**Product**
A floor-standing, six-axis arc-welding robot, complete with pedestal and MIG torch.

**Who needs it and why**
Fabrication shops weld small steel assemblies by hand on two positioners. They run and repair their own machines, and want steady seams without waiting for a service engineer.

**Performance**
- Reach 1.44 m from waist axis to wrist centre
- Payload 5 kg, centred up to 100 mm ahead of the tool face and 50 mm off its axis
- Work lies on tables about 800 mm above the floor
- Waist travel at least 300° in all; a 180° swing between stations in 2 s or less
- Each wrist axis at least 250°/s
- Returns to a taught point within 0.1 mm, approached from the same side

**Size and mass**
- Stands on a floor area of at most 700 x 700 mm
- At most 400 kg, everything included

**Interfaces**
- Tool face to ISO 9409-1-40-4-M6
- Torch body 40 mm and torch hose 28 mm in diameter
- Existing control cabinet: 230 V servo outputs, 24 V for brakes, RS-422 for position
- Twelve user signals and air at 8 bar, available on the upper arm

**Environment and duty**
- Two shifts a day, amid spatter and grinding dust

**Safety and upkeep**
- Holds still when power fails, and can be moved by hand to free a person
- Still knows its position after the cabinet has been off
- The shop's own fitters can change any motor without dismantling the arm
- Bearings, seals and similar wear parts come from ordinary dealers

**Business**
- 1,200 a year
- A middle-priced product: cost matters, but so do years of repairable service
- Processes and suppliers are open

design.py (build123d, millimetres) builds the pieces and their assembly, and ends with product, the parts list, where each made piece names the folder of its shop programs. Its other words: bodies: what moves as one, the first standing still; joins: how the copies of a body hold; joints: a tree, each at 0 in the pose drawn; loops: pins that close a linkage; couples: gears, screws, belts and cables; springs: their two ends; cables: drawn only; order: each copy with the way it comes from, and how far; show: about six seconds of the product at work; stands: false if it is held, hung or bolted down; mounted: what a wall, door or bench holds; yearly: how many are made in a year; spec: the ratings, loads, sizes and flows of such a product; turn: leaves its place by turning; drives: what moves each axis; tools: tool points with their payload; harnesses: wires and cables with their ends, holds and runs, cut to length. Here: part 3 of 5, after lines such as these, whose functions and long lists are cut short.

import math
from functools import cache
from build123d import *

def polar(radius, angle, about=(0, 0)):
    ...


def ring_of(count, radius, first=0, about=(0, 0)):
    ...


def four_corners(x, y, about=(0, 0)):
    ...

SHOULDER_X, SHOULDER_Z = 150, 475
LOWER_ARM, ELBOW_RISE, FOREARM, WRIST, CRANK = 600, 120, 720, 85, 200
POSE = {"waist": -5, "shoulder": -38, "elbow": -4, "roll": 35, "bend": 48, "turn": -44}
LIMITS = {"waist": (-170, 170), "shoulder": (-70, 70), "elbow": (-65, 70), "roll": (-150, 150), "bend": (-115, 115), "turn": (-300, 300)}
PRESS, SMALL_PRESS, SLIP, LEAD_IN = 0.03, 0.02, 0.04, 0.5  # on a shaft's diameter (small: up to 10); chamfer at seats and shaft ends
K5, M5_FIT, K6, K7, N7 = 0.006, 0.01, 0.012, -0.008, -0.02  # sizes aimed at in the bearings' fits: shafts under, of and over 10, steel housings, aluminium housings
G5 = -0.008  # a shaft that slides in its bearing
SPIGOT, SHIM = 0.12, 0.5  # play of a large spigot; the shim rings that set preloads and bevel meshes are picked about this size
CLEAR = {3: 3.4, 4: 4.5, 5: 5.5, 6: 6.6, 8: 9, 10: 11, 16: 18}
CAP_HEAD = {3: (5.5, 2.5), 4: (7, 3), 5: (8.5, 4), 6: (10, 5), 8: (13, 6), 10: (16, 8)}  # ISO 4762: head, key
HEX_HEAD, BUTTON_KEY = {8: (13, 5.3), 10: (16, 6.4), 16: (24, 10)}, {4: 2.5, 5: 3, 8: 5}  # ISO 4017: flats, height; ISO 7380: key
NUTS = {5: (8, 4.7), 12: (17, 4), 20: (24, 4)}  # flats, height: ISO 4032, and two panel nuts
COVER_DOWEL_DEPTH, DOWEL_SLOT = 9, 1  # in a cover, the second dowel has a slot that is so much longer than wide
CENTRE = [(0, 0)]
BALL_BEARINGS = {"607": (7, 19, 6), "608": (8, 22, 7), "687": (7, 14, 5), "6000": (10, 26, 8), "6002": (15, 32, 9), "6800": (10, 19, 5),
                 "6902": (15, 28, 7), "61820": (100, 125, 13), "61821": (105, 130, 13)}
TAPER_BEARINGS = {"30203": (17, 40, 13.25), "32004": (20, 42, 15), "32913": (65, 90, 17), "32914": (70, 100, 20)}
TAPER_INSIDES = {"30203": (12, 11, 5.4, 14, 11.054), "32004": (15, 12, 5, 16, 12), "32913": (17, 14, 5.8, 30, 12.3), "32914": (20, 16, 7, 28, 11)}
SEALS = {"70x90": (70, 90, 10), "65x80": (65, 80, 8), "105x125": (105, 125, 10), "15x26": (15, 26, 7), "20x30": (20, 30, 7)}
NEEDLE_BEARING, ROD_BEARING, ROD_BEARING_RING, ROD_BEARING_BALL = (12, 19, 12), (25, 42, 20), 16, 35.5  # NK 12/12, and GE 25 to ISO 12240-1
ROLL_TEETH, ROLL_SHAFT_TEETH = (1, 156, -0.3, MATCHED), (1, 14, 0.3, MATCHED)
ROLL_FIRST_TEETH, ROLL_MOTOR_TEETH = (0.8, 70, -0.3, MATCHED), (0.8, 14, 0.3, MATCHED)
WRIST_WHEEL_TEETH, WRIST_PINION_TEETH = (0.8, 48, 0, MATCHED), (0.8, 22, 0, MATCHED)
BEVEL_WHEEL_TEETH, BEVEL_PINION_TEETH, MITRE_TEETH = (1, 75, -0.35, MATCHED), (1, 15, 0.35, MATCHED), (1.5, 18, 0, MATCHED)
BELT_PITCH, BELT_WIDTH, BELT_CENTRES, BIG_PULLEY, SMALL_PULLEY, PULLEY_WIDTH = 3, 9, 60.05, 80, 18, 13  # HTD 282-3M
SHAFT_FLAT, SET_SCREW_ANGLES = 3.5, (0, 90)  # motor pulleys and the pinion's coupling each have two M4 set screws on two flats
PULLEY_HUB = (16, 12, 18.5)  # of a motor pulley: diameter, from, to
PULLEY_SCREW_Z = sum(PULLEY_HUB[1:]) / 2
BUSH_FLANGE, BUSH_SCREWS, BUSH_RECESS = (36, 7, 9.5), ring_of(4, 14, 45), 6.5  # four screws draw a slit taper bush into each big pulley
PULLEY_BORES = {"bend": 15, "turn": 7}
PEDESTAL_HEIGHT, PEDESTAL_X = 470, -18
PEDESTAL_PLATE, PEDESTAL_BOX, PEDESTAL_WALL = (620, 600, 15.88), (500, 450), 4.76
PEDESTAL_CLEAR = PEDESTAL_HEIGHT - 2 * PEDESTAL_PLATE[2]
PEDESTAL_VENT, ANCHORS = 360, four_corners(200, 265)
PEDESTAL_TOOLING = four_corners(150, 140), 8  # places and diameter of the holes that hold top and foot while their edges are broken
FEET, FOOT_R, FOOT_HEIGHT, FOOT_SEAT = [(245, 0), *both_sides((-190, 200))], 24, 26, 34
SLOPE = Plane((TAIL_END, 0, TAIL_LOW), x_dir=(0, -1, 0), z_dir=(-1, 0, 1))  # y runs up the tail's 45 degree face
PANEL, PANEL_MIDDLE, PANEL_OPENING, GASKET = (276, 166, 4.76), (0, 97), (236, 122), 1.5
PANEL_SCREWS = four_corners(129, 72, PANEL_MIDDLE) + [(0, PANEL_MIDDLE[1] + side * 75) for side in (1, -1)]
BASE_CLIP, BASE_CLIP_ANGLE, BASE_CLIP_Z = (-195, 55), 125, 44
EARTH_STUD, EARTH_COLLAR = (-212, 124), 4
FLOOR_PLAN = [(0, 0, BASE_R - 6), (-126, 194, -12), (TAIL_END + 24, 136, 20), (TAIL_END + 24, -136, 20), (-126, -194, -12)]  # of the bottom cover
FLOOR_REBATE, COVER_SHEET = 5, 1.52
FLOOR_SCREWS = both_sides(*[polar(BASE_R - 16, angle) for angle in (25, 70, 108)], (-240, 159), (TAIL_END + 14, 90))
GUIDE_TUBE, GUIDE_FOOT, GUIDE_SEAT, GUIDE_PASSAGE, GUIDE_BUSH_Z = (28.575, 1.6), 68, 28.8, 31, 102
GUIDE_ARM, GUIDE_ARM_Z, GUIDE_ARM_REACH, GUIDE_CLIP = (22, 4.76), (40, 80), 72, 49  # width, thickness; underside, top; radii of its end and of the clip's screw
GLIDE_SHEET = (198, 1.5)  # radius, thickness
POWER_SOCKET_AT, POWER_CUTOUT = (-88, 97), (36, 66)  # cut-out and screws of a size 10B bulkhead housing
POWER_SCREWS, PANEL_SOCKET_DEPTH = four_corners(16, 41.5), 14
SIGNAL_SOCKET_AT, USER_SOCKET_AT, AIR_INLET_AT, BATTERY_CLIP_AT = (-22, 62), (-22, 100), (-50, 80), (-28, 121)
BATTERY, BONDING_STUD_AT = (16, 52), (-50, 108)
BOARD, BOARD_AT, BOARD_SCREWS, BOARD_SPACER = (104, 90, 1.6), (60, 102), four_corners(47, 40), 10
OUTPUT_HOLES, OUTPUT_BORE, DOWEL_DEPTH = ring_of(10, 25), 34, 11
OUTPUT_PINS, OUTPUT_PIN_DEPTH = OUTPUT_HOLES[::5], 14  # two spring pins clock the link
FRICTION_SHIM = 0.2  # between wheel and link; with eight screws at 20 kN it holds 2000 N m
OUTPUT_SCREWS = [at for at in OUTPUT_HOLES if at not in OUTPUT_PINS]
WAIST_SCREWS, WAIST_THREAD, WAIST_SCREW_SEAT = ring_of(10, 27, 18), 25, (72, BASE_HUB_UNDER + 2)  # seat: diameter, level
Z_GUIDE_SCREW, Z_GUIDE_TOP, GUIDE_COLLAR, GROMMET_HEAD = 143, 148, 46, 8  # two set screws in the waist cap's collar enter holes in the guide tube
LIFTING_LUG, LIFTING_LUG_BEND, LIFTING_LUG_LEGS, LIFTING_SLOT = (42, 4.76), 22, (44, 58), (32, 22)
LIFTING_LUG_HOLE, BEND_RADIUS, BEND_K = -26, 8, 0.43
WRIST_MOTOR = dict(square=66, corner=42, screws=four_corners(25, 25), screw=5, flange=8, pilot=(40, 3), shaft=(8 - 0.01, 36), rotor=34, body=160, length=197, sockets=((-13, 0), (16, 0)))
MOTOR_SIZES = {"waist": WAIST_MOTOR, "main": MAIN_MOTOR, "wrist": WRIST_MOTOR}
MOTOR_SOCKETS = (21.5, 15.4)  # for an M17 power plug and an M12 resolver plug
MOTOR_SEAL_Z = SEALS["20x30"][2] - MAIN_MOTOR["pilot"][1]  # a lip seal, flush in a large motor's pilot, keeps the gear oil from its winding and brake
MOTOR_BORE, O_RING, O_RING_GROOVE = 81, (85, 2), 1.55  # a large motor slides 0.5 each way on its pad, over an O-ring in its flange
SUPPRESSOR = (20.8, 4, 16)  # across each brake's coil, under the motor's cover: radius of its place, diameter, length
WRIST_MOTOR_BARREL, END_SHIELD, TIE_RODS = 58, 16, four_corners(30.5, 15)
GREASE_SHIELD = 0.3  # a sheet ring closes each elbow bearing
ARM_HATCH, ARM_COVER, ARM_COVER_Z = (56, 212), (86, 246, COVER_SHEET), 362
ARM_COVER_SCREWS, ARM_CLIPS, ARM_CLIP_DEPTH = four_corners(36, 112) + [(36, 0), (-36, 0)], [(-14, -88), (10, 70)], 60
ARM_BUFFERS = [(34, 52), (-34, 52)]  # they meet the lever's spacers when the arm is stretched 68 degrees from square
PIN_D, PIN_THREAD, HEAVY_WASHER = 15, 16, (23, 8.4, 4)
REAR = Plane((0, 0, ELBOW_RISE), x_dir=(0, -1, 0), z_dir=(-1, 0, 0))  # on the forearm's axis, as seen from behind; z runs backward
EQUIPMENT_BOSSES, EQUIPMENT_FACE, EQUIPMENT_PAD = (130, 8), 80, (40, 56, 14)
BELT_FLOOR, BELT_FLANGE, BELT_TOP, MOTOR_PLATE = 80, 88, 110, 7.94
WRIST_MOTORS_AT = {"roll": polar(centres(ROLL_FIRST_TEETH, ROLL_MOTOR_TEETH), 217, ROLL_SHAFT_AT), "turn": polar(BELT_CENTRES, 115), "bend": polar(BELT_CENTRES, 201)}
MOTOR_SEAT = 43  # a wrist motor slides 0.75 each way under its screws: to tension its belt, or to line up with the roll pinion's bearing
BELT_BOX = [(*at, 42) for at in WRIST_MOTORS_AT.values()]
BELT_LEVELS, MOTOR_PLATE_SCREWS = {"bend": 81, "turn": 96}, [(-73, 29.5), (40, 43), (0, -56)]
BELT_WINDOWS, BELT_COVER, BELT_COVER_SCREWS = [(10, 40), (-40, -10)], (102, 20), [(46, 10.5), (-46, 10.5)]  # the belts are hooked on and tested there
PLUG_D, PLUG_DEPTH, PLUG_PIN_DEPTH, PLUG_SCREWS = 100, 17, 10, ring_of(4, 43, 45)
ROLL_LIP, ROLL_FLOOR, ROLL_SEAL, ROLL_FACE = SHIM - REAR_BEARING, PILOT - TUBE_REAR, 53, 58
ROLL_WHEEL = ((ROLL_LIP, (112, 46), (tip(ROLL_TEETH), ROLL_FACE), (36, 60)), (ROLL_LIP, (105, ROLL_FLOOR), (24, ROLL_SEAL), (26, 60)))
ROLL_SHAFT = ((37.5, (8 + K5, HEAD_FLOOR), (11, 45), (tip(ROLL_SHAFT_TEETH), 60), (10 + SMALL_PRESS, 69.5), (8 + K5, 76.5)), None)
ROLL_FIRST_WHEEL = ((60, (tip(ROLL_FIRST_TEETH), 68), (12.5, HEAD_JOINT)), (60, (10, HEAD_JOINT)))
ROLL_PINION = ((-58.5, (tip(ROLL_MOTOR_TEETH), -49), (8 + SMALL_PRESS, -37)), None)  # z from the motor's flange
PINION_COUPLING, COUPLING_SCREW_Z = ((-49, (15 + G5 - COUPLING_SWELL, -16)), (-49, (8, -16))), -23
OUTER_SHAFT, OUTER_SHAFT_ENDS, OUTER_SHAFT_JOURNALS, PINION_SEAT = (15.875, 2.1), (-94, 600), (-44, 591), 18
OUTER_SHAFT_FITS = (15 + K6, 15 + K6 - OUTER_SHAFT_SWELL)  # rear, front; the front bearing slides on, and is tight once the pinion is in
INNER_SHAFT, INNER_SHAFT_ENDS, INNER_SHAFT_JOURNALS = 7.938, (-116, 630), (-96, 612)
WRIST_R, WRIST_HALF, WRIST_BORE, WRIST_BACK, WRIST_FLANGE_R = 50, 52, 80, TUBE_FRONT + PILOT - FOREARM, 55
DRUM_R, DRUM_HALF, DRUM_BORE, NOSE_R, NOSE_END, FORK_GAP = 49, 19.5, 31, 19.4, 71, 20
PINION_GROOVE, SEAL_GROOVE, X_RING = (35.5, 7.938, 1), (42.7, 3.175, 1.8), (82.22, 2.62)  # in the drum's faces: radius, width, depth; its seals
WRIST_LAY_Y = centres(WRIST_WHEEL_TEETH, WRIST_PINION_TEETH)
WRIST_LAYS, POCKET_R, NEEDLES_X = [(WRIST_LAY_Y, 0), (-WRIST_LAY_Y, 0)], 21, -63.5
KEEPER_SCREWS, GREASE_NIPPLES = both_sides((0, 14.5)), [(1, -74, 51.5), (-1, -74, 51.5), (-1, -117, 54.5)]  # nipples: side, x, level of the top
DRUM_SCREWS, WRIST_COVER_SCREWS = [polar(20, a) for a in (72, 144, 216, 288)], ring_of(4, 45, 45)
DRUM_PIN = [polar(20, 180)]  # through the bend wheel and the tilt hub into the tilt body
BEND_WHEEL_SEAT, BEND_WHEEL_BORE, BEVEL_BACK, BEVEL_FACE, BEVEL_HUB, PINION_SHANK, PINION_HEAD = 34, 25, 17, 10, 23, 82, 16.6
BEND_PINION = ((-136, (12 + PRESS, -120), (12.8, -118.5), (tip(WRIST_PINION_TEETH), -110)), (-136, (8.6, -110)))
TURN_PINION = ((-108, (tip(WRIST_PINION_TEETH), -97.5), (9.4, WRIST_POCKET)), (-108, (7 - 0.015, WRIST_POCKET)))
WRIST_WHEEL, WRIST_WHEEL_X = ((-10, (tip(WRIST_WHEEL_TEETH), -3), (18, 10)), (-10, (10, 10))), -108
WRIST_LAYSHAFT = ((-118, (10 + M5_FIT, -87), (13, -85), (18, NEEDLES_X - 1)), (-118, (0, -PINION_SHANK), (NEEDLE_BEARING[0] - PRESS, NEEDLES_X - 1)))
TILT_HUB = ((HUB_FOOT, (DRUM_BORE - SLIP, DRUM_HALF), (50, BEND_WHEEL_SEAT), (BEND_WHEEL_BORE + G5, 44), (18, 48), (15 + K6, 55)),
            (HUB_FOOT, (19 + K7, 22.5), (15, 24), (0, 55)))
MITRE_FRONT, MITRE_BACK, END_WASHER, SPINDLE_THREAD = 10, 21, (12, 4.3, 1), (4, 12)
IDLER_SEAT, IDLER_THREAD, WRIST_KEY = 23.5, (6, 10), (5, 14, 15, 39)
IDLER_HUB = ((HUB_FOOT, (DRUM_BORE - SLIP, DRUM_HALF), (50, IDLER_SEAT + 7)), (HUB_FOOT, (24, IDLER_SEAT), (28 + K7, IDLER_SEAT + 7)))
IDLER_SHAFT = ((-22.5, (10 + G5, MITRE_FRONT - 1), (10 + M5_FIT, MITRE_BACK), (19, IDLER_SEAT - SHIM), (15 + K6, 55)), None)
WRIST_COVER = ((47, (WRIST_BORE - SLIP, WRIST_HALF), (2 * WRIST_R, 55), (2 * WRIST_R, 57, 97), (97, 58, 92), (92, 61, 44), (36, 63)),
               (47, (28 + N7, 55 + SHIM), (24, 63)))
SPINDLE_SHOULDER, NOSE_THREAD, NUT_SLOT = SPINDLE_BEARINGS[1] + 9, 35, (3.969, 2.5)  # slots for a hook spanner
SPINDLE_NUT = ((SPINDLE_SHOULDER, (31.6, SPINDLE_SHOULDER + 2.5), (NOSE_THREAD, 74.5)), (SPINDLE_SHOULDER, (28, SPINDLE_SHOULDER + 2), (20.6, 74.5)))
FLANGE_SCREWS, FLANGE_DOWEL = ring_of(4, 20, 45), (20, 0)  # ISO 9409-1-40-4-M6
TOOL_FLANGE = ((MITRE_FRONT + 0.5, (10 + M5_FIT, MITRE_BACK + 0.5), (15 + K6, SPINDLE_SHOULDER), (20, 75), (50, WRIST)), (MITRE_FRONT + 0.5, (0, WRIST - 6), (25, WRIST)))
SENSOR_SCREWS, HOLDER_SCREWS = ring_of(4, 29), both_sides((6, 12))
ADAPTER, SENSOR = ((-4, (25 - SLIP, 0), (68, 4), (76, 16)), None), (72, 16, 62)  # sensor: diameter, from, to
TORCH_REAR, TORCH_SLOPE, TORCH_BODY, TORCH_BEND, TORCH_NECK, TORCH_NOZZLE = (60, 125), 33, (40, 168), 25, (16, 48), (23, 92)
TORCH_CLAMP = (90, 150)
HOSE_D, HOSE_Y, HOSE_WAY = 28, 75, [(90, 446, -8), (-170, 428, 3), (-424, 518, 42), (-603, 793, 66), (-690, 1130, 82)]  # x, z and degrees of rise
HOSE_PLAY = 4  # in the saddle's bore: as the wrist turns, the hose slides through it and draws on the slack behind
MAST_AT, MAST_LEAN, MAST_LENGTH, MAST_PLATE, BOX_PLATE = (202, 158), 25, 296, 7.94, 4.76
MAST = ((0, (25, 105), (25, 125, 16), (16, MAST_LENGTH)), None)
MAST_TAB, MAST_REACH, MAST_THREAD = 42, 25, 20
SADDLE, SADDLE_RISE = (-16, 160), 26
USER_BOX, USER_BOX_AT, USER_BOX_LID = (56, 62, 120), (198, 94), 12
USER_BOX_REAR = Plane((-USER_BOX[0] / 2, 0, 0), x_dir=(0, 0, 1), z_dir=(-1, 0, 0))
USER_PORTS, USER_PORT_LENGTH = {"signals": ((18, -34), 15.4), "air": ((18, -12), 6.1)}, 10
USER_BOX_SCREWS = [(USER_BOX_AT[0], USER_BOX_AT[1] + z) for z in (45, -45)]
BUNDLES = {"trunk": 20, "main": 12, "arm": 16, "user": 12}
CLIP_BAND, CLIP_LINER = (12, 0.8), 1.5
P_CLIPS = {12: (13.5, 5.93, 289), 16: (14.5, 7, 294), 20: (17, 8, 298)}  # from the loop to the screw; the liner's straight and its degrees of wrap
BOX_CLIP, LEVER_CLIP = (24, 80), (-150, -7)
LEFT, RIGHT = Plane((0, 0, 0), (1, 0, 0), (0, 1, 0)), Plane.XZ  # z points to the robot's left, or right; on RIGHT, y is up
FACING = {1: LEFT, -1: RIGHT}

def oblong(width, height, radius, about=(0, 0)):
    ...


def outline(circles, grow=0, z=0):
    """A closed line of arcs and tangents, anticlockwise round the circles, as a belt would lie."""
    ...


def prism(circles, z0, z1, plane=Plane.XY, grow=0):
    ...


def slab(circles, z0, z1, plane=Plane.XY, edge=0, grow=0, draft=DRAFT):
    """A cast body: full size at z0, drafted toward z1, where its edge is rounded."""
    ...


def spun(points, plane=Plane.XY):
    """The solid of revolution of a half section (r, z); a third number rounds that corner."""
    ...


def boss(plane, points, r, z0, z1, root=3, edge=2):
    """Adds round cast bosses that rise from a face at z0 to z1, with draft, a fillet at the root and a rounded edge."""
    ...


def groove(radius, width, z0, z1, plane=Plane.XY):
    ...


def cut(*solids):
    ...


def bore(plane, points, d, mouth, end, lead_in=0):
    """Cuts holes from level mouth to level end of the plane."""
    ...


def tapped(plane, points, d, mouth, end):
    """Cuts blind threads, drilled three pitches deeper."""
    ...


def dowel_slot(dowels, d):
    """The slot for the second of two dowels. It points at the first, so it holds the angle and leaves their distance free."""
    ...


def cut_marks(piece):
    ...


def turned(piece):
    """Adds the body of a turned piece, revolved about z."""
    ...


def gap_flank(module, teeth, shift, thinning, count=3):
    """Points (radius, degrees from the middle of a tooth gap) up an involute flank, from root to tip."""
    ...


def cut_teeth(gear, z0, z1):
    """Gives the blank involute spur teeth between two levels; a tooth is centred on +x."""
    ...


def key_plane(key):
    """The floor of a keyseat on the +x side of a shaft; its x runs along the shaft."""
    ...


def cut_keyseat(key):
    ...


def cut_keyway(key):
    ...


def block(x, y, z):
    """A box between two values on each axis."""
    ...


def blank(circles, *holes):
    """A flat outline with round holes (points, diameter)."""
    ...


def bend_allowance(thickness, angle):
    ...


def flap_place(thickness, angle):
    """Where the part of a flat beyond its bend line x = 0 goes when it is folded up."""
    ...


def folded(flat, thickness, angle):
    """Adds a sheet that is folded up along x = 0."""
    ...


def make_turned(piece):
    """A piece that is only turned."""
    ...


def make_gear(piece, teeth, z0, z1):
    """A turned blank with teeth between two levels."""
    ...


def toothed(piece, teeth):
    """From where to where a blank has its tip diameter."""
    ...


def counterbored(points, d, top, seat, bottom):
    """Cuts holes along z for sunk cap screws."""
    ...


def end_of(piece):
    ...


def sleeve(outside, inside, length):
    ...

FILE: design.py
@cache
def make_roll_wheel():
    with BuildPart() as wheel:
        turned(ROLL_WHEEL)
        bore(Plane.XY, PLUG_SCREWS, CLEAR[6], ROLL_FLOOR - 1, ROLL_FACE)
        cut_teeth(ROLL_TEETH, *toothed(ROLL_WHEEL, ROLL_TEETH))
    return wheel.part


def make_roll_shaft():
    return make_gear(ROLL_SHAFT, ROLL_SHAFT_TEETH, *toothed(ROLL_SHAFT, ROLL_SHAFT_TEETH))


def make_roll_first_wheel():
    return make_gear(ROLL_FIRST_WHEEL, ROLL_FIRST_TEETH, *toothed(ROLL_FIRST_WHEEL, ROLL_FIRST_TEETH))


def make_roll_pinion():
    return make_gear(ROLL_PINION, ROLL_MOTOR_TEETH, *toothed(ROLL_PINION, ROLL_MOTOR_TEETH))


def set_screw_planes(z, angles=SET_SCREW_ANGLES):
    """Planes on a shaft's axis whose z points outward along a set screw."""
    return [Plane((0, 0, z), x_dir=(0, 0, 1), z_dir=(*polar(1, angle), 0)) for angle in angles]


@cache
def make_pinion_coupling():
    with BuildPart() as coupling:
        turned(PINION_COUPLING)
        for plane in set_screw_planes(COUPLING_SCREW_Z):
            bore(plane, CENTRE, 4, 8, 2)
    return coupling.part


def make_bend_pinion():
    return make_gear(BEND_PINION, WRIST_PINION_TEETH, *toothed(BEND_PINION, WRIST_PINION_TEETH))


def make_turn_pinion():
    return make_gear(TURN_PINION, WRIST_PINION_TEETH, *toothed(TURN_PINION, WRIST_PINION_TEETH))


def long_shaft(d, rear, front, ends, shoulders):
    """Adds a length of bright stock, ground down to a journal at each end."""
    add(spun([(0, ends[0]), (rear / 2, ends[0]), (rear / 2, shoulders[0]), (d / 2, shoulders[0]), (d / 2, shoulders[1]), (front / 2, shoulders[1]), (front / 2, ends[1]), (0, ends[1])]))


@cache
def make_outer_shaft():
    with BuildPart() as shaft:
        long_shaft(OUTER_SHAFT[0], *OUTER_SHAFT_FITS, OUTER_SHAFT_ENDS, OUTER_SHAFT_JOURNALS)
        bore(Plane.XY, CENTRE, OUTER_SHAFT[0] - 2 * OUTER_SHAFT[1], *OUTER_SHAFT_ENDS)
        bore(Plane.XY, CENTRE, 12, OUTER_SHAFT_ENDS[1], OUTER_SHAFT_ENDS[1] - PINION_SEAT)
    return shaft.part


@cache
def make_inner_shaft():
    with BuildPart() as shaft:
        long_shaft(INNER_SHAFT, 7 + G5, 7 + K5, INNER_SHAFT_ENDS, INNER_SHAFT_JOURNALS)
    return shaft.part


@cache
def make_wrist_wheel():
    with BuildPart() as wheel:
        turned(WRIST_WHEEL)
        bore(RIGHT, CENTRE, 3, 10, -10)
        cut_teeth(WRIST_WHEEL_TEETH, *toothed(WRIST_WHEEL, WRIST_WHEEL_TEETH))
    return wheel.part


@cache
def make_wrist_layshaft():
    with BuildPart() as shaft:
        turned(WRIST_LAYSHAFT)
        bore(RIGHT, [(0, WRIST_WHEEL_X)], 3, 10, -10)
    return shaft.part


@cache
def make_tilt_hub():
    with BuildPart() as hub:
        turned(TILT_HUB)
        bore(Plane.XY, DRUM_SCREWS, CLEAR[5], BEND_WHEEL_SEAT, DRUM_HALF)
        bore(Plane.XY, DRUM_PIN, 5, BEND_WHEEL_SEAT, DRUM_HALF)
    return hub.part

@cache
def make_idler_hub():
    with BuildPart() as hub:
        turned(IDLER_HUB)
        counterbored(DRUM_SCREWS, 4, end_of(IDLER_HUB), DRUM_HALF + 4, DRUM_HALF)
    return hub.part


@cache
def make_idler_shaft():
    with BuildPart() as shaft:
        turned(IDLER_SHAFT)
        cut_keyseat(WRIST_KEY)
        tapped(Plane.XY, CENTRE, IDLER_THREAD[0], end_of(IDLER_SHAFT), end_of(IDLER_SHAFT) - IDLER_THREAD[1])
    return shaft.part


@cache
def make_wrist_cover():
    with BuildPart() as cover:
        turned(WRIST_COVER)
        counterbored(WRIST_COVER_SCREWS, 3, end_of(WRIST_COVER), WRIST_HALF + 3.5, WRIST_HALF)
    return cover.part


@cache
def make_tool_flange():
    with BuildPart() as flange:
        turned(TOOL_FLANGE)
        bore(Plane.XY, FLANGE_SCREWS + [FLANGE_DOWEL], 6, WRIST, 75)
        tapped(Plane.XY, CENTRE, SPINDLE_THREAD[0], TOOL_FLANGE[0][0], TOOL_FLANGE[0][0] + SPINDLE_THREAD[1])
        cut_marks("Tool flange")
    return flange.part


@cache
def make_spindle_nut():
    width, depth = NUT_SLOT
    with BuildPart() as nut:
        turned(SPINDLE_NUT)
        with BuildSketch(Plane.XY.offset(end_of(SPINDLE_NUT))):
            Rectangle(2 * NOSE_THREAD, width)
            Rectangle(width, 2 * NOSE_THREAD)
        extrude(amount=-depth, mode=Mode.SUBTRACT)
    return nut.part


@cache
def make_torch_adapter():
    with BuildPart() as adapter:
        turned(ADAPTER)
        counterbored(FLANGE_SCREWS, 6, SENSOR[1], 8, 0)
        cut(prism(dowel_slot(CENTRE + [FLANGE_DOWEL], 6), 0, COVER_DOWEL_DEPTH))  # the spigot centres it
        bore(Plane.XY, SENSOR_SCREWS, 5, SENSOR[1], 0)
    return adapter.part


@cache
def make_hose_mast():
    with BuildPart() as mast:
        turned(MAST)
        tapped(Plane.XY, CENTRE, 10, 0, MAST_THREAD)
        tapped(Plane.XY, CENTRE, 8, MAST_LENGTH, MAST_LENGTH - PIN_THREAD)
    return mast.part


@cache
def make_motor_plate():
    with BuildPart() as carrier:
        add(plate(motor_plate_flat(), MOTOR_PLATE))
        for at in WRIST_MOTORS_AT.values():
            bore(Plane.XY, [at], MOTOR_SEAT, MOTOR_PLATE, 0, LEAD_IN)
            bore(Plane.XY, shifted(WRIST_MOTOR["screws"], at), 4, MOTOR_PLATE, 0)
        bore(Plane.XY, MOTOR_PLATE_SCREWS, CLEAR[6], MOTOR_PLATE, 0)
        bore(Plane.XY, CENTRE, 19, 0, 6, LEAD_IN)
        bore(Plane.XY, CENTRE, 14, 0, MOTOR_PLATE)
    return carrier.part


def motor_plate_flat():
    return blank(BELT_BOX, (WRIST_MOTORS_AT.values(), WRIST_MOTOR["pilot"][0] - 3))


# ================================================================ sheet and plate: the flat, then the piece
def plate(flat, thickness, bend=0):
    with BuildPart() as sheet:
        if bend:
            folded(flat, thickness, bend)
        else:
            extrude(flat, thickness, dir=(0, 0, 1))
    return sheet.part


def pedestal_top_flat():
    return blank(oblong(*PEDESTAL_PLATE[:2], 4, (PEDESTAL_X, 0)), (CENTRE, 20))


@cache
def make_pedestal_top():
    with BuildPart() as top:
        add(plate(pedestal_top_flat(), PEDESTAL_PLATE[2]))
        bore(Plane.XY, FEET, 16, 0, PEDESTAL_PLATE[2])
        bore(Plane.XY, *PEDESTAL_TOOLING, 0, PEDESTAL_PLATE[2])
    return top.part


def pedestal_foot_flat():
    return blank(oblong(*PEDESTAL_PLATE[:2], 4), (CENTRE, PEDESTAL_VENT), (ANCHORS, CLEAR[16]))


@cache
def make_pedestal_foot():
    with BuildPart() as foot:
        add(plate(pedestal_foot_flat(), PEDESTAL_PLATE[2]))
        bore(Plane.XY, *PEDESTAL_TOOLING, 0, PEDESTAL_PLATE[2])
    return foot.part


def pedestal_side_flat():
    return Face.make_rect(PEDESTAL_BOX[0], PEDESTAL_CLEAR)


def make_pedestal_side():
    return plate(pedestal_side_flat(), PEDESTAL_WALL)


def pedestal_end_flat():
    return Face.make_rect(PEDESTAL_BOX[1] - 2 * PEDESTAL_WALL, PEDESTAL_CLEAR)


def make_pedestal_end():
    return plate(pedestal_end_flat(), PEDESTAL_WALL)


def shifted(points, by):
    return [(x + by[0], y + by[1]) for x, y in points]


PANEL_THREADS = {3: shifted(BOARD_SCREWS, BOARD_AT), 4: shifted(POWER_SCREWS, POWER_SOCKET_AT), 5: [BATTERY_CLIP_AT, BONDING_STUD_AT]}


def connector_plate_flat():
    flat = blank(oblong(*PANEL[:2], 8, PANEL_MIDDLE), (PANEL_SCREWS, CLEAR[5]), ([SIGNAL_SOCKET_AT, USER_SOCKET_AT], 20.4), ([AIR_INLET_AT], 12.4))
    return (flat - Face(outline(oblong(*POWER_CUTOUT, 2, POWER_SOCKET_AT)))).face()


@cache
def make_connector_plate():
    with BuildPart() as panel:
        add(plate(connector_plate_flat(), PANEL[2]))
        for d, points in PANEL_THREADS.items():
            bore(Plane.XY, points, d, 0, PANEL[2])
    return panel.part


def panel_gasket_flat():
    return (blank(oblong(*PANEL[:2], 8, PANEL_MIDDLE), (PANEL_SCREWS, CLEAR[5])) - Face(outline(oblong(*PANEL_OPENING, 10, PANEL_MIDDLE)))).face()


def make_panel_gasket():
    return plate(panel_gasket_flat(), GASKET)


def arm_cover_flat():
    return blank(oblong(*ARM_COVER[:2], 8), (ARM_COVER_SCREWS, CLEAR[4]), (ARM_BUFFERS, CLEAR[6]))


def make_arm_cover():
    return plate(arm_cover_flat(), ARM_COVER[2])


def bottom_cover_flat():
    return blank([(x, y, r - 0.5) for x, y, r in FLOOR_PLAN], (FLOOR_SCREWS, CLEAR[5]))


def make_bottom_cover():
    return plate(bottom_cover_flat(), COVER_SHEET)


def glide_sheet_flat():
    return blank([(0, 0, GLIDE_SHEET[0])])


def make_glide_sheet():
    return plate(glide_sheet_flat(), GLIDE_SHEET[1])


# The guide arm's x points at the waist's axis, and its bend line lies this far from it.
GUIDE_ARM_BEND = GUIDE_TUBE[0] / 2 + GUIDE_ARM[1] + BEND_RADIUS - bend_allowance(GUIDE_ARM[1], 90) / 2
GUIDE_ARM_HOLE = [(GUIDE_ARM_BEND - GUIDE_CLIP, 0)]


def guide_arm_flat():
    level, upright = GUIDE_ARM_REACH - GUIDE_ARM_BEND, GUIDE_ARM_Z[1] - GUIDE_ARM_Z[0] - GUIDE_ARM_BEND + GUIDE_TUBE[0] / 2
    return blank(oblong(level + upright, GUIDE_ARM[0], 4, ((upright - level) / 2, 0)))


def make_guide_arm():
    with BuildPart() as arm:
        add(plate(guide_arm_flat(), GUIDE_ARM[1], 90))
        bore(Plane.XY, GUIDE_ARM_HOLE, 5, 0, GUIDE_ARM[1])
    return arm.part


def belt_cover_flat():
    return blank(oblong(*BELT_COVER, 3, (0, BELT_COVER_SCREWS[0][1])), (BELT_COVER_SCREWS, CLEAR[4]))


def make_belt_cover():
    return plate(belt_cover_flat(), COVER_SHEET)


def bearing_keeper_flat():
    return blank([(*at, POCKET_R - 1) for at in WRIST_LAYS], (WRIST_LAYS, 22), (CENTRE, 12), (KEEPER_SCREWS, CLEAR[4]))


def make_bearing_keeper():
    """It holds the three outer rings in the floor of the wrist's gear pocket."""
    return plate(bearing_keeper_flat(), COVER_SHEET)


def lifting_lug_flat():
    below, above = LIFTING_LUG_LEGS
    flat = blank(oblong(below + above, LIFTING_LUG[0], 5, ((above - below) / 2, 0)), ([(LIFTING_LUG_HOLE, 0)], CLEAR[8]))
    return (flat - Face(outline(oblong(*LIFTING_SLOT, 9, (above - 9 - LIFTING_SLOT[0] / 2, 0))))).face()


def make_lifting_lug():
    return plate(lifting_lug_flat(), LIFTING_LUG[1], LIFTING_LUG_BEND)


# The mast's bracket lies on the elbow housing's left bosses; its x runs up the mast.
MAST_BRACKET = Plane((MAST_AT[0], EQUIPMENT_FACE, MAST_AT[1]), x_dir=(math.sin(math.radians(MAST_LEAN)), 0, math.cos(math.radians(MAST_LEAN))), z_dir=(0, 1, 0))


def mast_bracket_flat():
    near, far = [tuple(MAST_BRACKET.to_local_coords(Vector(x, EQUIPMENT_FACE, ELBOW_RISE)))[:2] for x in EQUIPMENT_BOSSES]
    half = MAST_TAB / 2
    circles = [(MAST_TAB - 6, half - 6, 6), (-44, 0, half), (*far, 15), (-17, -half - 8, -8), (MAST_TAB - 6, 6 - half, 6)]
    return blank(circles, ([near, far], CLEAR[8]))


def mast_seat():
    """The face of the bracket's tab on which the mast stands; z points into the tab."""
    return Plane(flap_place(MAST_PLATE, 90) * Pos(MAST_REACH, 0))


def make_mast_bracket():
    with BuildPart() as bracket:
        add(plate(mast_bracket_flat(), MAST_PLATE, 90))
        bore(mast_seat(), CENTRE, CLEAR[10], 0, MAST_PLATE)
    return bracket.part


def box_bracket_flat():
    (x, top), (_, low) = USER_BOX_SCREWS
    circles = [(x, low, 12), (x, top, 12), (EQUIPMENT_BOSSES[0], ELBOW_RISE + 44, -30), (EQUIPMENT_BOSSES[1], ELBOW_RISE, 14),
               (*BOX_CLIP, 10), (BOX_CLIP[0] + 32, ELBOW_RISE - 34, -20), (x - 34, ELBOW_RISE - 34, -20)]
    return blank(circles, ([(x, ELBOW_RISE) for x in EQUIPMENT_BOSSES], CLEAR[8]), (USER_BOX_SCREWS, CLEAR[5]))


def make_box_bracket():
    with BuildPart() as bracket:
        add(plate(box_bracket_flat(), BOX_PLATE))
        bore(Plane.XY, [BOX_CLIP], 5, 0, BOX_PLATE)
    return bracket.part


def make_measuring_board():
    return plate(blank(oblong(*BOARD[:2], 3), (BOARD_SCREWS, 3.2)), BOARD[2])


# ================================================================ bought parts
def hexagon(across_flats, z0, z1, mode=Mode.ADD):
    extrude(Face(Wire.make_polygon([(*at, z0) for at in ring_of(6, across_flats / math.sqrt(3))])), z1 - z0, dir=(0, 0, 1), mode=mode)


@cache
def make_screw(standard, d, length):
    shank = [(0, -length), (0.42 * d, -length), (d / 2, 0.08 * d - length), (d / 2, 0)]
    with BuildPart() as screw:
        if standard == "ISO4017":
            add(spun(shank + [(0, 0)]))
            hexagon(HEX_HEAD[d][0], 0, HEX_HEAD[d][1])
        elif standard == "ISO7380":
            add(spun(shank + [(0.95 * d, 0), (0.95 * d, 0.08 * d), (0.75 * d, 0.36 * d), (0.42 * d, 0.55 * d), (0, 0.55 * d)]))
            hexagon(BUTTON_KEY[d], 0.2 * d, d, Mode.SUBTRACT)
        else:
            head, key = CAP_HEAD[d]
            add(spun(shank + [(head / 2, 0), (head / 2, 0.9 * d), (head / 2 - 0.1 * d, d), (0, d)]))
            hexagon(key, 0.45 * d, d, Mode.SUBTRACT)
    return screw.part


@cache
def make_set_screw(d, length):
    with BuildPart() as screw:
        turned(((-length, (d, 0)), None))
        hexagon(d / 2, -min(2, 0.4 * length), 0, Mode.SUBTRACT)
    return screw.part


@cache
def make_ring(outside, inside, length):
    """A washer, bush, dowel or spring pin."""
    return make_turned(((0, (outside, length)), (0, (inside, length)) if inside else None))


def make_shim(inside, outside):
    return make_ring(outside - 0.2, inside + 0.2, SHIM)


def make_friction_shim():
    return plate(blank([(0, 0, 34.5)], (CENTRE, OUTPUT_BORE + 1), (OUTPUT_SCREWS, CLEAR[8]), (OUTPUT_PINS, 10.2)), FRICTION_SHIM)


def make_waist_friction_shim():
    return plate(blank([(0, 0, 34.5)], (CENTRE, OUTPUT_BORE + 1), (WAIST_SCREWS, CLEAR[10])), FRICTION_SHIM)


def make_key(key):
    width, length = key[:2]
    return prism([(side * (length - width) / 2, 0, width / 2 - 0.01) for side in (1, -1)], 0, width, key_plane(key))


@cache
def make_ball_bearing(name, ring):
    """One ring of a sealed ball bearing. The inner ring carries the balls; the outer ring carries the seals."""
    d, outside, width = BALL_BEARINGS[name]
    depth = (outside - d) / 2
    race, ball, middle = (d + outside) / 4, 0.28 * depth, Plane.XY.offset(width / 2)
    with BuildPart() as bearing:
        if ring == "inner":
            turned(sleeve(d + 0.64 * depth, d, width))
            add(Solid.make_torus(race, ball, middle))
        else:
            turned(sleeve(outside, d + 0.64 * depth + 0.1, width))
            cut(Solid.make_torus(race, ball + 0.04, middle))
            for mouth, end in ((0, 0.3), (width, width - 0.3)):
                bore(Plane.XY, CENTRE, outside - 0.5 * depth, mouth, end)
    return bearing.part


@cache
def make_taper_bearing(name, ring):
    """The cup, with its back at z = 0, or the cone with its rollers and cage."""
    (d, outside, width), (cone, cup, roller, count, lean) = TAPER_BEARINGS[name], TAPER_INSIDES[name]
    middle, tilt = (d + outside) / 4, math.radians(lean)
    reach = middle / math.sin(tilt)
    apex, taper = width - 0.53 * cone - reach * math.cos(tilt), math.atan(roller / 2 / reach)
    with BuildPart() as bearing:
        if ring == "outer":
            narrow, wide = ((0.04 + (z - apex) * math.tan(tilt + taper), z) for z in (0, cup))
            add(spun([narrow, (outside / 2, 0, 1), (outside / 2, cup), wide]))
        else:
            low, high = ((0.05 + (z - apex) * math.tan(tilt - taper), z) for z in (width - 0.87 * cone, width - 0.19 * cone))
            cage = [(middle + share * roller + way * 0.41 * cone * math.tan(tilt), width + (way * 0.41 - 0.53) * cone) for share, way in ((0.08, -1), (0.2, -1), (0.2, 1), (0.08, 1))]
            near, far = reach - 0.34 * cone, reach + 0.34 * cone
            one = Pos(0, 0, apex) * Rot(0, lean, 0) * spun([(0, near), (near * math.tan(taper), near), (far * math.tan(taper), far), (0, far)])
            small_rib, large_rib = low[0] + 0.12 * roller, high[0] + 0.35 * roller
            race = [(d / 2, width - cone), (small_rib, width - cone), (small_rib, low[1]), low, high, (large_rib, high[1]), (large_rib, width), (d / 2, width, 1)]
            add([spun(race), spun(cage), *[Rot(0, 0, 360 * k / count) * one for k in range(count)]])
    return bearing.part


def make_needle_bearing():
    d, outside, width = NEEDLE_BEARING
    return make_ring(outside, d + SLIP, width)


@cache
def make_rod_bearing(ring):
    """One ring of a spherical plain bearing, about its centre."""
    (d, outside, width), ball = ROD_BEARING, ROD_BEARING_BALL / 2
    with BuildPart() as bearing:
        half = (width if ring == "inner" else ROD_BEARING_RING) / 2
        turned(((-half, (outside, half)), (-half, (d, half))))
        Sphere(ball, mode=Mode.INTERSECT) if ring == "inner" else Sphere(ball + SLIP, mode=Mode.SUBTRACT)
    return bearing.part


def make_grease_shield():
    """It is clamped on the cone's back, and its rim runs on the cup's face."""
    return spun([(10.1, 0), (18.2, 0), (20.1, -3), (20.1 + GREASE_SHIELD, -3), (18.2 + GREASE_SHIELD / 2, GREASE_SHIELD), (10.1, GREASE_SHIELD)])


@cache
def make_seal(name):
    """A rotary shaft seal; its air side is at z = 0."""
    d, outside, width = SEALS[name]
    section = [(0.93, 0), (1, 0.1), (1, 1), (0.74, 1), (0.72, 0.28), (0.32, 0.28), (0.36, 0.9), (0.23, 0.95), (0, 0.76), (0, 0.68), (0.2, 0.28), (0.22, 0)]
    return spun([(d / 2 + a * (outside - d) / 2, b * width) for a, b in section])


@cache
def make_bevel_gear(teeth, mate, face, bore_d, back, hub, front=None, key=None):
    """A straight bevel gear for shafts at right angles. The cones' apex is the origin; hub and front are (diameter, z)."""
    module, count, shift, thinning = teeth
    cone, reach = math.atan2(count, mate[1]), module * math.hypot(count, mate[1]) / 2
    back_r, toe = reach * math.tan(cone), 1 - face / reach

    def on_heel(rise, across=0, share=1):
        return Vector(reach * math.sin(cone) + rise * math.cos(cone), across, reach * math.cos(cone) - rise * math.sin(cone)) * share

    rim = [on_heel(module * (shift + rise), 0, share) for rise, share in ((-1.6, toe), (1, toe), (1, 1), (-1.9, 1))]
    nose = [(bore_d / 2, front[1]), (front[0] / 2, front[1]), (front[0] / 2, rim[0].Z)] if front else [(bore_d / 2, rim[0].Z)]
    rear = [(rim[3].X, back), (hub[0] / 2, back), (hub[0] / 2, hub[1]), (bore_d / 2, hub[1])] if hub else [(rim[3].X, back), (bore_d / 2, back)]
    flank = [polar(*p) for p in gap_flank(module, count / math.cos(cone), shift, thinning, 2 if count > 50 else 4)]
    gap = flank[:-1] + [tuple(1.3 * b - 0.3 * a for a, b in zip(*flank[-2:]))]
    gap += [(x, -y) for x, y in gap[::-1]]
    wedge = Solid.make_loft([Wire.make_polygon([on_heel(x - back_r, y, share) for x, y in gap]) for share in (toe - 0.02, 1.03)], ruled=True)
    with BuildPart() as gear:
        add(spun(nose + [(p.X, p.Z) for p in rim] + rear))
        if key:
            cut_keyway(key)
        add([Rot(0, 0, 360 * (k + 0.5) / count) * wedge for k in range(count)], mode=Mode.SUBTRACT, clean=False)
    return gear.part


def make_bevel_wheel():
    return make_bevel_gear(BEVEL_WHEEL_TEETH, BEVEL_PINION_TEETH, BEVEL_FACE, 15, BEVEL_BACK, (BEVEL_HUB, 48 - WRIST_LAY_Y), (BEVEL_HUB, end_of(IDLER_HUB) + SHIM - WRIST_LAY_Y), WRIST_KEY)


@cache
def make_bend_wheel():
    with BuildPart() as wheel:
        add(make_bevel_gear(BEVEL_WHEEL_TEETH, BEVEL_PINION_TEETH, BEVEL_FACE, BEND_WHEEL_BORE, BEVEL_BACK, None, (50, BEND_WHEEL_SEAT - WRIST_LAY_Y)), clean=False)
        counterbored(DRUM_SCREWS, 5, BEVEL_BACK, BEVEL_BACK - 5, 0)
        bore(Plane.XY, DRUM_PIN, 5, BEVEL_BACK, 0)
    return wheel.part


@cache
def make_bevel_pinion():
    """Its hardened shank is the needle bearing's race. Its heel is topped to let the tilt body pass."""
    with BuildPart() as pinion:
        turned(((37, (NEEDLE_BEARING[0], PINION_SHANK)), None))
        add(make_bevel_gear(BEVEL_PINION_TEETH, BEVEL_WHEEL_TEETH, BEVEL_FACE, 0, 40, None), clean=False)
        add(prism([(0, 0, PINION_HEAD / 2)], 0, PINION_SHANK), mode=Mode.INTERSECT, clean=False)
    return pinion.part


def make_mitre_gear():
    return make_bevel_gear(MITRE_TEETH, MITRE_TEETH, 6, 10 - SMALL_PRESS, 17, (18, MITRE_BACK), (13, MITRE_FRONT))


def pulley_radius(teeth):
    return teeth * BELT_PITCH / (2 * math.pi)


def pulley_rim(teeth, width):
    """Adds the toothed body of an HTD 3M pulley; a groove is centred on +x."""
    r = pulley_radius(teeth) - 0.38
    gap = [(r, -1.1), (r - 1.25, -0.5), (r - 1.25, 0.5), (r, 1.1)]
    extrude(Face(Wire.make_polygon([polar(radius, 360 * k / teeth + math.degrees(along / r)) for k in range(teeth) for radius, along in gap])), width, dir=(0, 0, 1))


@cache
def make_motor_pulley():
    (hub, start, end), r = PULLEY_HUB, pulley_radius(SMALL_PULLEY)
    with BuildPart() as pulley:
        pulley_rim(SMALL_PULLEY, start)
        cut(spun([(r - 2, 0), (r, 0), (r, 2)]))  # leads it into the belt
        add(prism([(0, 0, hub / 2)], start, end))
        for plane in set_screw_planes(PULLEY_SCREW_Z):
            bore(plane, CENTRE, 4, hub, 2)
        bore(Plane.XY, CENTRE, 8, 0, end)
    return pulley.part


def bush_cone(d):
    return spun([(0, 0), (d / 2 + 1.5, 0), (d / 2 + 1.5 + BUSH_FLANGE[1] / 10, BUSH_FLANGE[1]), (0, BUSH_FLANGE[1])])


@cache
def make_big_pulley(joint):
    with BuildPart() as pulley:
        pulley_rim(BIG_PULLEY, PULLEY_WIDTH)
        add([prism([(0, 0, pulley_radius(BIG_PULLEY) + 2)], z, z + 1.2) for z in (0, PULLEY_WIDTH - 1.2)])
        cut(bush_cone(PULLEY_BORES[joint]))
        bore(Plane.XY, CENTRE, BUSH_FLANGE[0] + 1, PULLEY_WIDTH, BUSH_RECESS)
        bore(Plane.XY, BUSH_SCREWS, 3, BUSH_RECESS, 0)
    return pulley.part


@cache
def make_taper_bush(joint):
    (flange, start, end), d = BUSH_FLANGE, PULLEY_BORES[joint]
    with BuildPart() as bush:
        add([bush_cone(d), prism([(0, 0, flange / 2)], start, end)])
        bore(Plane.XY, CENTRE, d + K6, 0, end)
        bore(Plane.XY, BUSH_SCREWS, CLEAR[3], start, end)
        cut(block((0, flange), (-0.5, 0.5), (0, end)))
    return bush.part


@cache
def make_belt():
    """The belt round the big pulley at the origin and the small one on +x."""
    wheels = [(0, 0, pulley_radius(BIG_PULLEY)), (BELT_CENTRES, 0, pulley_radius(SMALL_PULLEY))]
    with BuildPart() as belt:
        extrude(Face(outline(wheels, 0.8), [outline(wheels, -0.38)]), BELT_WIDTH, dir=(0, 0, 1))
    return belt.part


def cut_socket(plane, at, d, mouth, floor):
    """The ring that a round plug or a hose enters, about the socket's insert."""
    cut(plane.location * Pos(*at) * spun([(0.3 * d, mouth), (d / 2, mouth), (d / 2, floor), (0.3 * d, floor)]))


@cache
def make_motor(size, piece):
    """The pieces of a servo motor: stator in its case, rotor, brake, its suppressor, resolver, and the cover with the sockets."""
    motor, large = MOTOR_SIZES[size], size != "wrist"
    side, body, length, shaft = motor["square"], motor["body"], motor["length"], motor["shaft"][0]
    core, brake, journal = (14, body - 40), (body - 30, body - 2), max(shaft, 12)
    square = oblong(side, side, 2.414 * (side * 0.7071 - motor["corner"]))
    flutes = [prism([(x, y, motor["screw"] + 1), (1.5 * x, 1.5 * y, 3 * motor["screw"])], motor["flange"], length + 9) for x, y in motor["screws"]]
    with BuildPart() as part:
        if piece == "stator":
            add(prism(square, 0, motor["flange"]))
            if large:
                add(prism(oblong(side, side, 0.4 * side), motor["flange"], body))
                add(prism(oblong(18, 30, 2, (0, body / 2)), 0, side / 2 + 0.6, Plane.YZ))  # rating plate
            else:  # a round barrel and tie rods between two end shields
                add([prism(oblong(side, side, 10), *span) for span in ((motor["flange"], END_SHIELD), (body - END_SHIELD, body))])
                add([prism([circle], END_SHIELD, body - END_SHIELD) for circle in [(0, 0, WRIST_MOTOR_BARREL / 2)] + [(*at, 2) for at in TIE_RODS]])
            add(prism([(0, 0, (motor["pilot"][0] - SLIP) / 2)], -motor["pilot"][1], 0))
            cut(*flutes)
            bore(Plane.XY, motor["screws"], CLEAR[motor["screw"]], 0, motor["flange"])
            bore(Plane.XY, CENTRE, journal + 0.06, -10, body)
            bore(Plane.XY, CENTRE, motor["rotor"] + 1.5, core[0] - 2, core[1] + 2)
            bore(Plane.XY, CENTRE, 0.76 * side, body, brake[0])
            if large:
                cut(groove(sum(O_RING) / 2, 1.35 * O_RING[1], 0, O_RING_GROOVE))
                bore(Plane.XY, CENTRE, SEALS["20x30"][1], -motor["pilot"][1], MOTOR_SEAL_Z)
        elif piece == "rotor":
            reach = -motor["shaft"][1]
            socket = (reach, (10, -4), (0, body + 18)) if large else None
            turned(((reach, *([(shaft, -2)] if shaft < journal else []), (journal, core[0]), (motor["rotor"], core[1]), (journal, body + 18)), socket))
            if not large:
                cut(*[plane.location * block((reach, -4), (-shaft, shaft), (SHAFT_FLAT, shaft)) for plane in set_screw_planes(0)])
        elif piece == "brake":
            turned(((brake[0], (0.72 * side, brake[1] - 9), (0.6 * side, brake[1] - 4), (0.72 * side, brake[1])), (brake[0], (journal + 0.4, brake[1]))))
        elif piece == "suppressor":
            add(prism([(SUPPRESSOR[0], 0, SUPPRESSOR[1] / 2)], brake[1], brake[1] + SUPPRESSOR[2]))
        elif piece == "resolver":
            turned(((brake[1], (37, body + 17)), (brake[1], (journal + 0.4, body + 17))))
        elif large:  # its connection box overhangs the case, and the sockets look along it
            box = Plane(Rot(0, 0, motor["box"]))
            add(slab([(0, 0, 60), (80, -12, 18), (80, 12, 18)], body, length, box, edge=5))
            boss(Plane.XY, CENTRE, 24, length, length + 4, root=0)
            bore(Plane.XY, CENTRE, 100, body, length - 5)
            for at, d in zip(motor["sockets"], MOTOR_SOCKETS):
                cut_socket(box, at, d, body, body + 11)
        else:
            add(slab(oblong(side + 6, side + 6, 12), body, length, edge=5))
            cut(*flutes)
            bore(Plane.XY, CENTRE, 46, body, body + 22)
            for at, d in zip(motor["sockets"], MOTOR_SOCKETS):
                cut_socket(Plane.XY, at, d, length, length - 11)
    return part.part


def make_o_ring():
    return Solid.make_torus(sum(O_RING) / 2, O_RING[1] / 2)


def make_x_ring():
    d, cord = X_RING
    lobes = [polar(share * cord, corner + angle, ((d + cord) / 2, cord / 2)) for corner in (45, 135, 225, 315) for share, angle in ((0.56, -18), (0.6, 0), (0.56, 18), (0.38, 45))]
    return spun(lobes)


def make_grease_nipple():
    return make_turned(((-5, (6 + SMALL_PRESS, 0)), (-5, (0, -1.5), (2, 0, 4))))


def make_grommet():
    (d, wall), under, top = GUIDE_TUBE, Z_GUIDE_TOP - 8, Z_GUIDE_TOP + GROMMET_HEAD
    return make_turned(((under, (d - 2 * wall + 0.3, Z_GUIDE_TOP), (d + 3, top)), (under, (BUNDLES["trunk"], top))))


@cache
def make_oil_plug():
    with BuildPart() as plug:
        turned(((-10, (12, 0), (17, 4)), None))
        hexagon(6, -2, 4, Mode.SUBTRACT)
    return plug.part


def make_buffer(size):
    return make_turned(((-9, (6, 0), size), None))


@cache
def make_post(d, length, stud, thread):
    """A hexagon spacer with a stud below z = 0 and a tapped hole above."""
    with BuildPart() as post:
        hexagon({3: 5.5, 6: 10}[d], 0, length)
        add(prism([(0, 0, d / 2)], -stud, 0))
        bore(Plane.XY, CENTRE, thread, length, length - 2.4 * thread)
    return post.part


@cache
def make_earth_stud():
    with BuildPart() as stud:
        turned(((-8, (5, 14)), None))
        hexagon(10, 0, EARTH_COLLAR)
    return stud.part


def clip_eye(d):
    """The middle of a P-clip's loop, which runs along y; its screw is at +x."""
    return Pos(0, 0, d / 2 + CLIP_LINER + CLIP_BAND[1])


@cache
def make_p_clip_band(d):
    (width, thick), screw, eye = CLIP_BAND, P_CLIPS[d][0], clip_eye(d).position.Z
    loop, bend, upper, end = eye - thick / 2, 1.5 + thick / 2, 1.5 * thick + 0.2, screw + width / 2
    fall = math.degrees(math.asin((eye - upper - bend) / (loop + bend)))
    turn = polar(loop + bend, fall)[0]
    with BuildPart() as band:
        with BuildLine(Plane.XZ) as path:
            Line((end, thick / 2), (0, thick / 2))
            CenterArc((0, eye), loop, -90, -270 - fall)
            CenterArc((turn, upper + bend), bend, 180 - fall, 90 + fall)
            Line((turn, upper), (end, upper))
        with BuildSketch(Plane((end, 0, thick / 2), x_dir=(0, 1, 0), z_dir=(-1, 0, 0))):
            Rectangle(width, thick)
        sweep(path=path.line)
        bore(Plane.XY, [(screw, 0)], 5.3, -1, 4)
        fillet(band.edges().filter_by(Axis.Z).group_by(Axis.X)[-1], 0.4 * width)
    return band.part


@cache
def make_p_clip_liner(d):
    (width, thick), (_, straight, wrap) = CLIP_BAND, P_CLIPS[d]
    with BuildPart() as liner:
        with BuildSketch(Plane.YZ) as channel:
            with Locations((0, CLIP_LINER / 2)):
                Rectangle(width + 2.4, 2 * thick + CLIP_LINER)
            with Locations((0, thick / 2)):
                Rectangle(width + 0.1, thick + 0.1, mode=Mode.SUBTRACT)
            with Locations((0, -0.5)):
                Rectangle(width - 4, 1.2, mode=Mode.SUBTRACT)
        extrude(amount=straight)
        revolve(channel.sketch, Axis(clip_eye(d).position, (0, 1, 0)), wrap)
        split(bisect_by=Plane.XY)
    return liner.part


@cache
def make_power_socket():
    with BuildPart() as socket:
        add([prism(oblong(43, 93, 4), 0, 4), prism(oblong(43, 72, 4), 4, 28), prism(oblong(34, 64, 2), -PANEL_SOCKET_DEPTH, 0)])
        cut(prism(oblong(35, 64, 2), 12, 28))
        bore(Plane.XY, POWER_SCREWS, CLEAR[4], 0, 4)
    return socket.part


def make_bulkhead(d):
    """A round socket or air fitting that passes through a panel."""
    return make_turned(((-PANEL_SOCKET_DEPTH, (d, 0), (d + 6, 3), (d + 3, 20)), (-PANEL_SOCKET_DEPTH, (0, 8), (d - 4, 20))))


@cache
def make_nut(d):
    across_flats, height = NUTS[d]
    with BuildPart() as nut:
        hexagon(across_flats, 0, height)
        bore(Plane.XY, CENTRE, d, 0, height)
    return nut.part


@cache
def make_user_box():
    """z points to the robot's right, from the face that lies on its bracket."""
    with BuildPart() as box:
        Box(USER_BOX[0], USER_BOX[2], USER_BOX[1], align=(Align.CENTER, Align.CENTER, Align.MIN))
        fillet(box.edges(), 4)
        cut(block((3 - USER_BOX[0] / 2, USER_BOX[0] / 2 - 3), (3 - USER_BOX[2] / 2, USER_BOX[2] / 2 - 3), (12, USER_BOX[1] - 3)))
        bore(Plane.XY, shifted(USER_BOX_SCREWS, [-v for v in USER_BOX_AT]), 5, 0, 12)
        plan, top, seam = oblong(USER_BOX[0], USER_BOX[2], 4), USER_BOX[1], USER_BOX[1] - USER_BOX_LID
        cut(prism(plan, seam - 0.8, seam, grow=1) - prism(plan, seam - 0.8, seam, grow=-0.8))
        for at in four_corners(USER_BOX[0] / 2 - 8, USER_BOX[2] / 2 - 8):  # the lid's screws
            cut(Pos(*at) * groove(3.4, 0.8, top - 1.5, top))
            cut(Pos(*at) * block((-3.2, 3.2), (-0.4, 0.4), (top - 1, top)))
        for at, d in USER_PORTS.values():  # a socket and a push-in fitting
            add(prism([(*at, d / 2 + 3)], 0, USER_PORT_LENGTH, USER_BOX_REAR))
            cut_socket(USER_BOX_REAR, at, d, USER_PORT_LENGTH, 0)
    return box.part


@cache
def make_collision_sensor():
    d, back, front = SENSOR
    with BuildPart() as sensor:
        add(spun([(0, back), (d / 2, back), (d / 2, front - 10, 3), (22, front - 10), (22, front, 1), (0, front)]))
        counterbored(SENSOR_SCREWS, 5, front - 10, back + 10, back)
        bore(Plane.XY, HOLDER_SCREWS, 6, front, front - 14)
    return sensor.part


# In the tool's frame z leaves the flange and x points down; the torch's own z runs from its hose to its neck.
TORCH = Pos(-TORCH_REAR[1], 0, TORCH_REAR[0]) * Rot(0, TORCH_SLOPE, 0)


@cache
def make_torch_holder():
    face, grip = SENSOR[2], (TORCH * Pos(0, 0, sum(TORCH_CLAMP) / 2)).position
    with BuildPart() as holder:
        add(prism([(0, 0, 26), (-52, 0, 20)], face, face + 12))
        add(prism([(-52, face + 19, 17), (grip.X + 20, grip.Z - 10, 20)], -14, 14, RIGHT))
        add(TORCH * make_turned(((TORCH_CLAMP[0], (TORCH_BODY[0] + 12, TORCH_CLAMP[1])), None)))
        bore(Plane(TORCH), CENTRE, TORCH_BODY[0], 0, 200)
        bore(Plane.XY, HOLDER_SCREWS, CLEAR[6], face, face + 12)
    return holder.part


def torch_neck_path():
    start = Vector(0, 0, TORCH_BODY[1] + 10)
    bend = Edge.make_circle(120, Plane(start + (120, 0, 0), x_dir=(-1, 0, 0), z_dir=(0, 1, 0)), 0, TORCH_BEND)
    return Wire([bend, Edge.make_line(bend @ 1, bend @ 1 + (bend % 1) * TORCH_NECK[1])])


@cache
def make_torch():
    d, length = TORCH_BODY
    with BuildPart() as torch:
        turned(((0, (d - 6, 14), (d, length - 10), (d, length + 11, TORCH_NECK[0] + 6)), None))
        sweep(Face(outline([(0, 0, TORCH_NECK[0] / 2)], 0, length + 10)), torch_neck_path())
    return torch.part


@cache
def make_hose_saddle():
    with BuildPart() as saddle:
        turned(((-14, (8, 0), (20, SADDLE_RISE - 15)), None))
        add(Pos(0, 0, SADDLE_RISE) * Rot(0, 90, 0) * make_turned(((SADDLE[0], (40, SADDLE[1] - 22), (62, SADDLE[1])), (SADDLE[0], (HOSE_D + HOSE_PLAY, SADDLE[1])))))
    return saddle.part


def make_nozzle():
    d, length = TORCH_NOZZLE
    return spun([(0, 0), (d / 2 - 2, 0), (d / 2, 4), (d / 2, length - 25), (d / 2 - 3, length), (d / 2 - 4.5, length), (d / 2 - 3, length - 30), (4, length - 30), (3, length - 2), (0, length - 2)])


# ================================================================ where each copy goes, in the order of assembly
FLIP, FORWARD = Rot(180, 0, 0), Rot(0, 90, 0)
SIDE = {side: plane.location for side, plane in FACING.items()}
ON_BASE = Pos(0, 0, PEDESTAL_HEIGHT) * Rot(0, 0, -90)
ON_FRAME = ON_BASE * Rot(0, 0, POSE["waist"])
AT_SHOULDER = ON_FRAME * Pos(SHOULDER_X, 0, SHOULDER_Z)
ON_ARM = AT_SHOULDER * Rot(0, POSE["shoulder"], 0)
ON_CRANK = AT_SHOULDER * Rot(0, POSE["elbow"], 0)
ON_ROD = ON_CRANK * Pos(-CRANK, 0, 0) * Rot(0, POSE["shoulder"] - POSE["elbow"], 0)
ON_ELBOW = ON_ARM * Pos(0, 0, LOWER_ARM) * Rot(0, POSE["elbow"] - POSE["shoulder"], 0)
ON_TUBE = ON_ELBOW * Pos(0, 0, ELBOW_RISE) * Rot(POSE["roll"], 0, 0)
ON_FORK = ON_TUBE * Pos(FOREARM, 0, 0)
ON_TILT = ON_FORK * Rot(0, POSE["bend"], 0)
ON_SPINDLE = ON_TILT * FORWARD * Rot(0, 0, POSE["turn"])
ON_TOOL = ON_SPINDLE * Pos(0, 0, WRIST)
ON_REAR = ON_ELBOW * REAR.location
ON_EARTH = ON_BASE * Pos(*EARTH_STUD, BASE_CLIP_Z) * FLIP
ON_PANEL = ON_BASE * SLOPE.location * Pos(0, 0, 0.8 * GASKET)
ON_BONDING = ON_PANEL * Pos(*BONDING_STUD_AT) * FLIP

PLACES, BODIES, JOINS, JOINTS, COUPLES, LOOPS, SPRINGS, MOTORS, CLIPS, ORDER = {}, {"base": []}, [], [], [], [], [], {}, {}, []
ROBOT = []  # the robot is built and wired on a stand that leaves its base open from below, and is lifted onto the pedestal whole


def up(z):
    return Pos(0, 0, z)


def point(place, x=0, y=0, z=0):
    return [round(v, 4) for v in (place * Pos(x, y, z)).position]


def way(place, x=0, y=0, z=1):
    return [round(v, 7) for v in (place * Pos(x, y, z)).position - place.position]


def copy(piece, body, place):
    """Enters one more copy of a piece, and gives its name."""
    PLACES.setdefault(piece, []).append(place)
    BODIES.setdefault(body, []).append(f"{piece}-{len(PLACES[piece])}")
    return BODIES[body][-1]


def put(steps, piece, body, place, comes=None, travel=80, path=None, **joined):
    """Enters a copy with its step. comes: from its own +z (1) or -z (-1), or a direction; joined: press="Shaft-1" and the like."""
    name = copy(piece, body, place)
    JOINS.extend([name, other, kind] for kind, other in joined.items())
    steps.append({"put": [name], **move(way(place, z=comes) if comes in (1, -1) else comes, travel, path)})
    return name


def move(direction, travel, path=None):
    return {"path": path} if path else {"from": direction, "travel": travel} if direction else {}


def put_group(steps, name, inner, direction, travel=120, path=None, **more):
    steps += [{"group": name, "steps": inner}, {"put": ["@" + name], **move(direction, travel, path), **more}]


def put_many(steps, piece, body, place, points, travel=60, **joined):
    """Like parts at points of a face, all from that face's +z."""
    names = [copy(piece, body, place * Pos(*at)) for at in points]
    JOINS.extend([name, other, kind] for name in names for kind, other in joined.items())
    steps.append({"put": names, "from": way(place), "travel": travel})
    return names


def put_bearing(steps, size, place, outer, inner, comes=1, travel=80):
    """outer, inner: the body of each ring, and the copy that it is pressed into or onto."""
    rings = [copy(f"Bearing {size} {ring}", seat[0], place) for ring, seat in (("outer", outer), ("inner", inner))]
    JOINS.extend([ring, seat[1], "press"] for ring, seat in zip(rings, (outer, inner)) if seat[1])
    steps.append({"put": rings, "from": way(place, z=comes), "travel": travel})


def coming(piece):
    """The name that the next copy of a piece will have."""
    return f"{piece}-{len(PLACES.get(piece, [])) + 1}"


def hinge(name, on, moves, place, **more):
    JOINTS.append({"name": name, "type": "hinge", "on": on, "moves": moves, "at": point(place), "axis": way(place), **more})


def axis(name, on, moves, place, **more):
    hinge(name, on, moves, place, range=[limit - POSE[name] for limit in LIMITS[name]], **more)


def meshed(place, teeth, mate, mate_teeth, bevel=False):
    """Turns a gear about its z until its teeth mesh with its mate's. Gives the place, and its turns for one of the mate's."""
    contact = place.position + Vector(way(place)) + Vector(way(mate)) if bevel else (place.position + mate.position) / 2
    seen = [(p.inverse() * Pos(contact)).position for p in (place, mate)]
    own, other = (math.degrees(math.atan2(v.Y, v.X)) for v in seen)
    sense = math.copysign(1, Vector(way(place, -seen[0].Y, seen[0].X, 0)).dot(Vector(way(mate, -seen[1].Y, seen[1].X, 0))))
    turn = own + ((0.5 - sense * other * mate_teeth[1] / 360) % 1) * 360 / teeth[1]
    return place * Rot(0, 0, turn), sense * mate_teeth[1] / teeth[1]


def geared(name, on, place, drive, ratio, *between):
    """A shaft that is a body on a hinge of its own, and follows another joint through a pair of gears."""
    hinge(name, on, name, place)
    COUPLES.append({"follows": name, "drive": drive, "ratio": ratio, "between": list(between)})


def motor_steps(size, joint, body, place, rotor_place):
    pieces = {piece: copy(f"{size} motor {piece}", *((f"{joint} rotor", rotor_place) if piece == "rotor" else (body, place)))
              for piece in ("stator", "rotor", "brake", "suppressor", "resolver", "cover")}
    MOTORS[joint] = dict(pieces, place=place, sizes=MOTOR_SIZES[size.lower()])
    return [{"put": list(pieces.values())}]


def put_end_screw(steps, body, place):
    put(steps, "Heavy washer M8", body, place, 1, 18)
    put(steps, "Hexagon bolt M8x16", body, place * up(HEAVY_WASHER[2]), 1, 20)
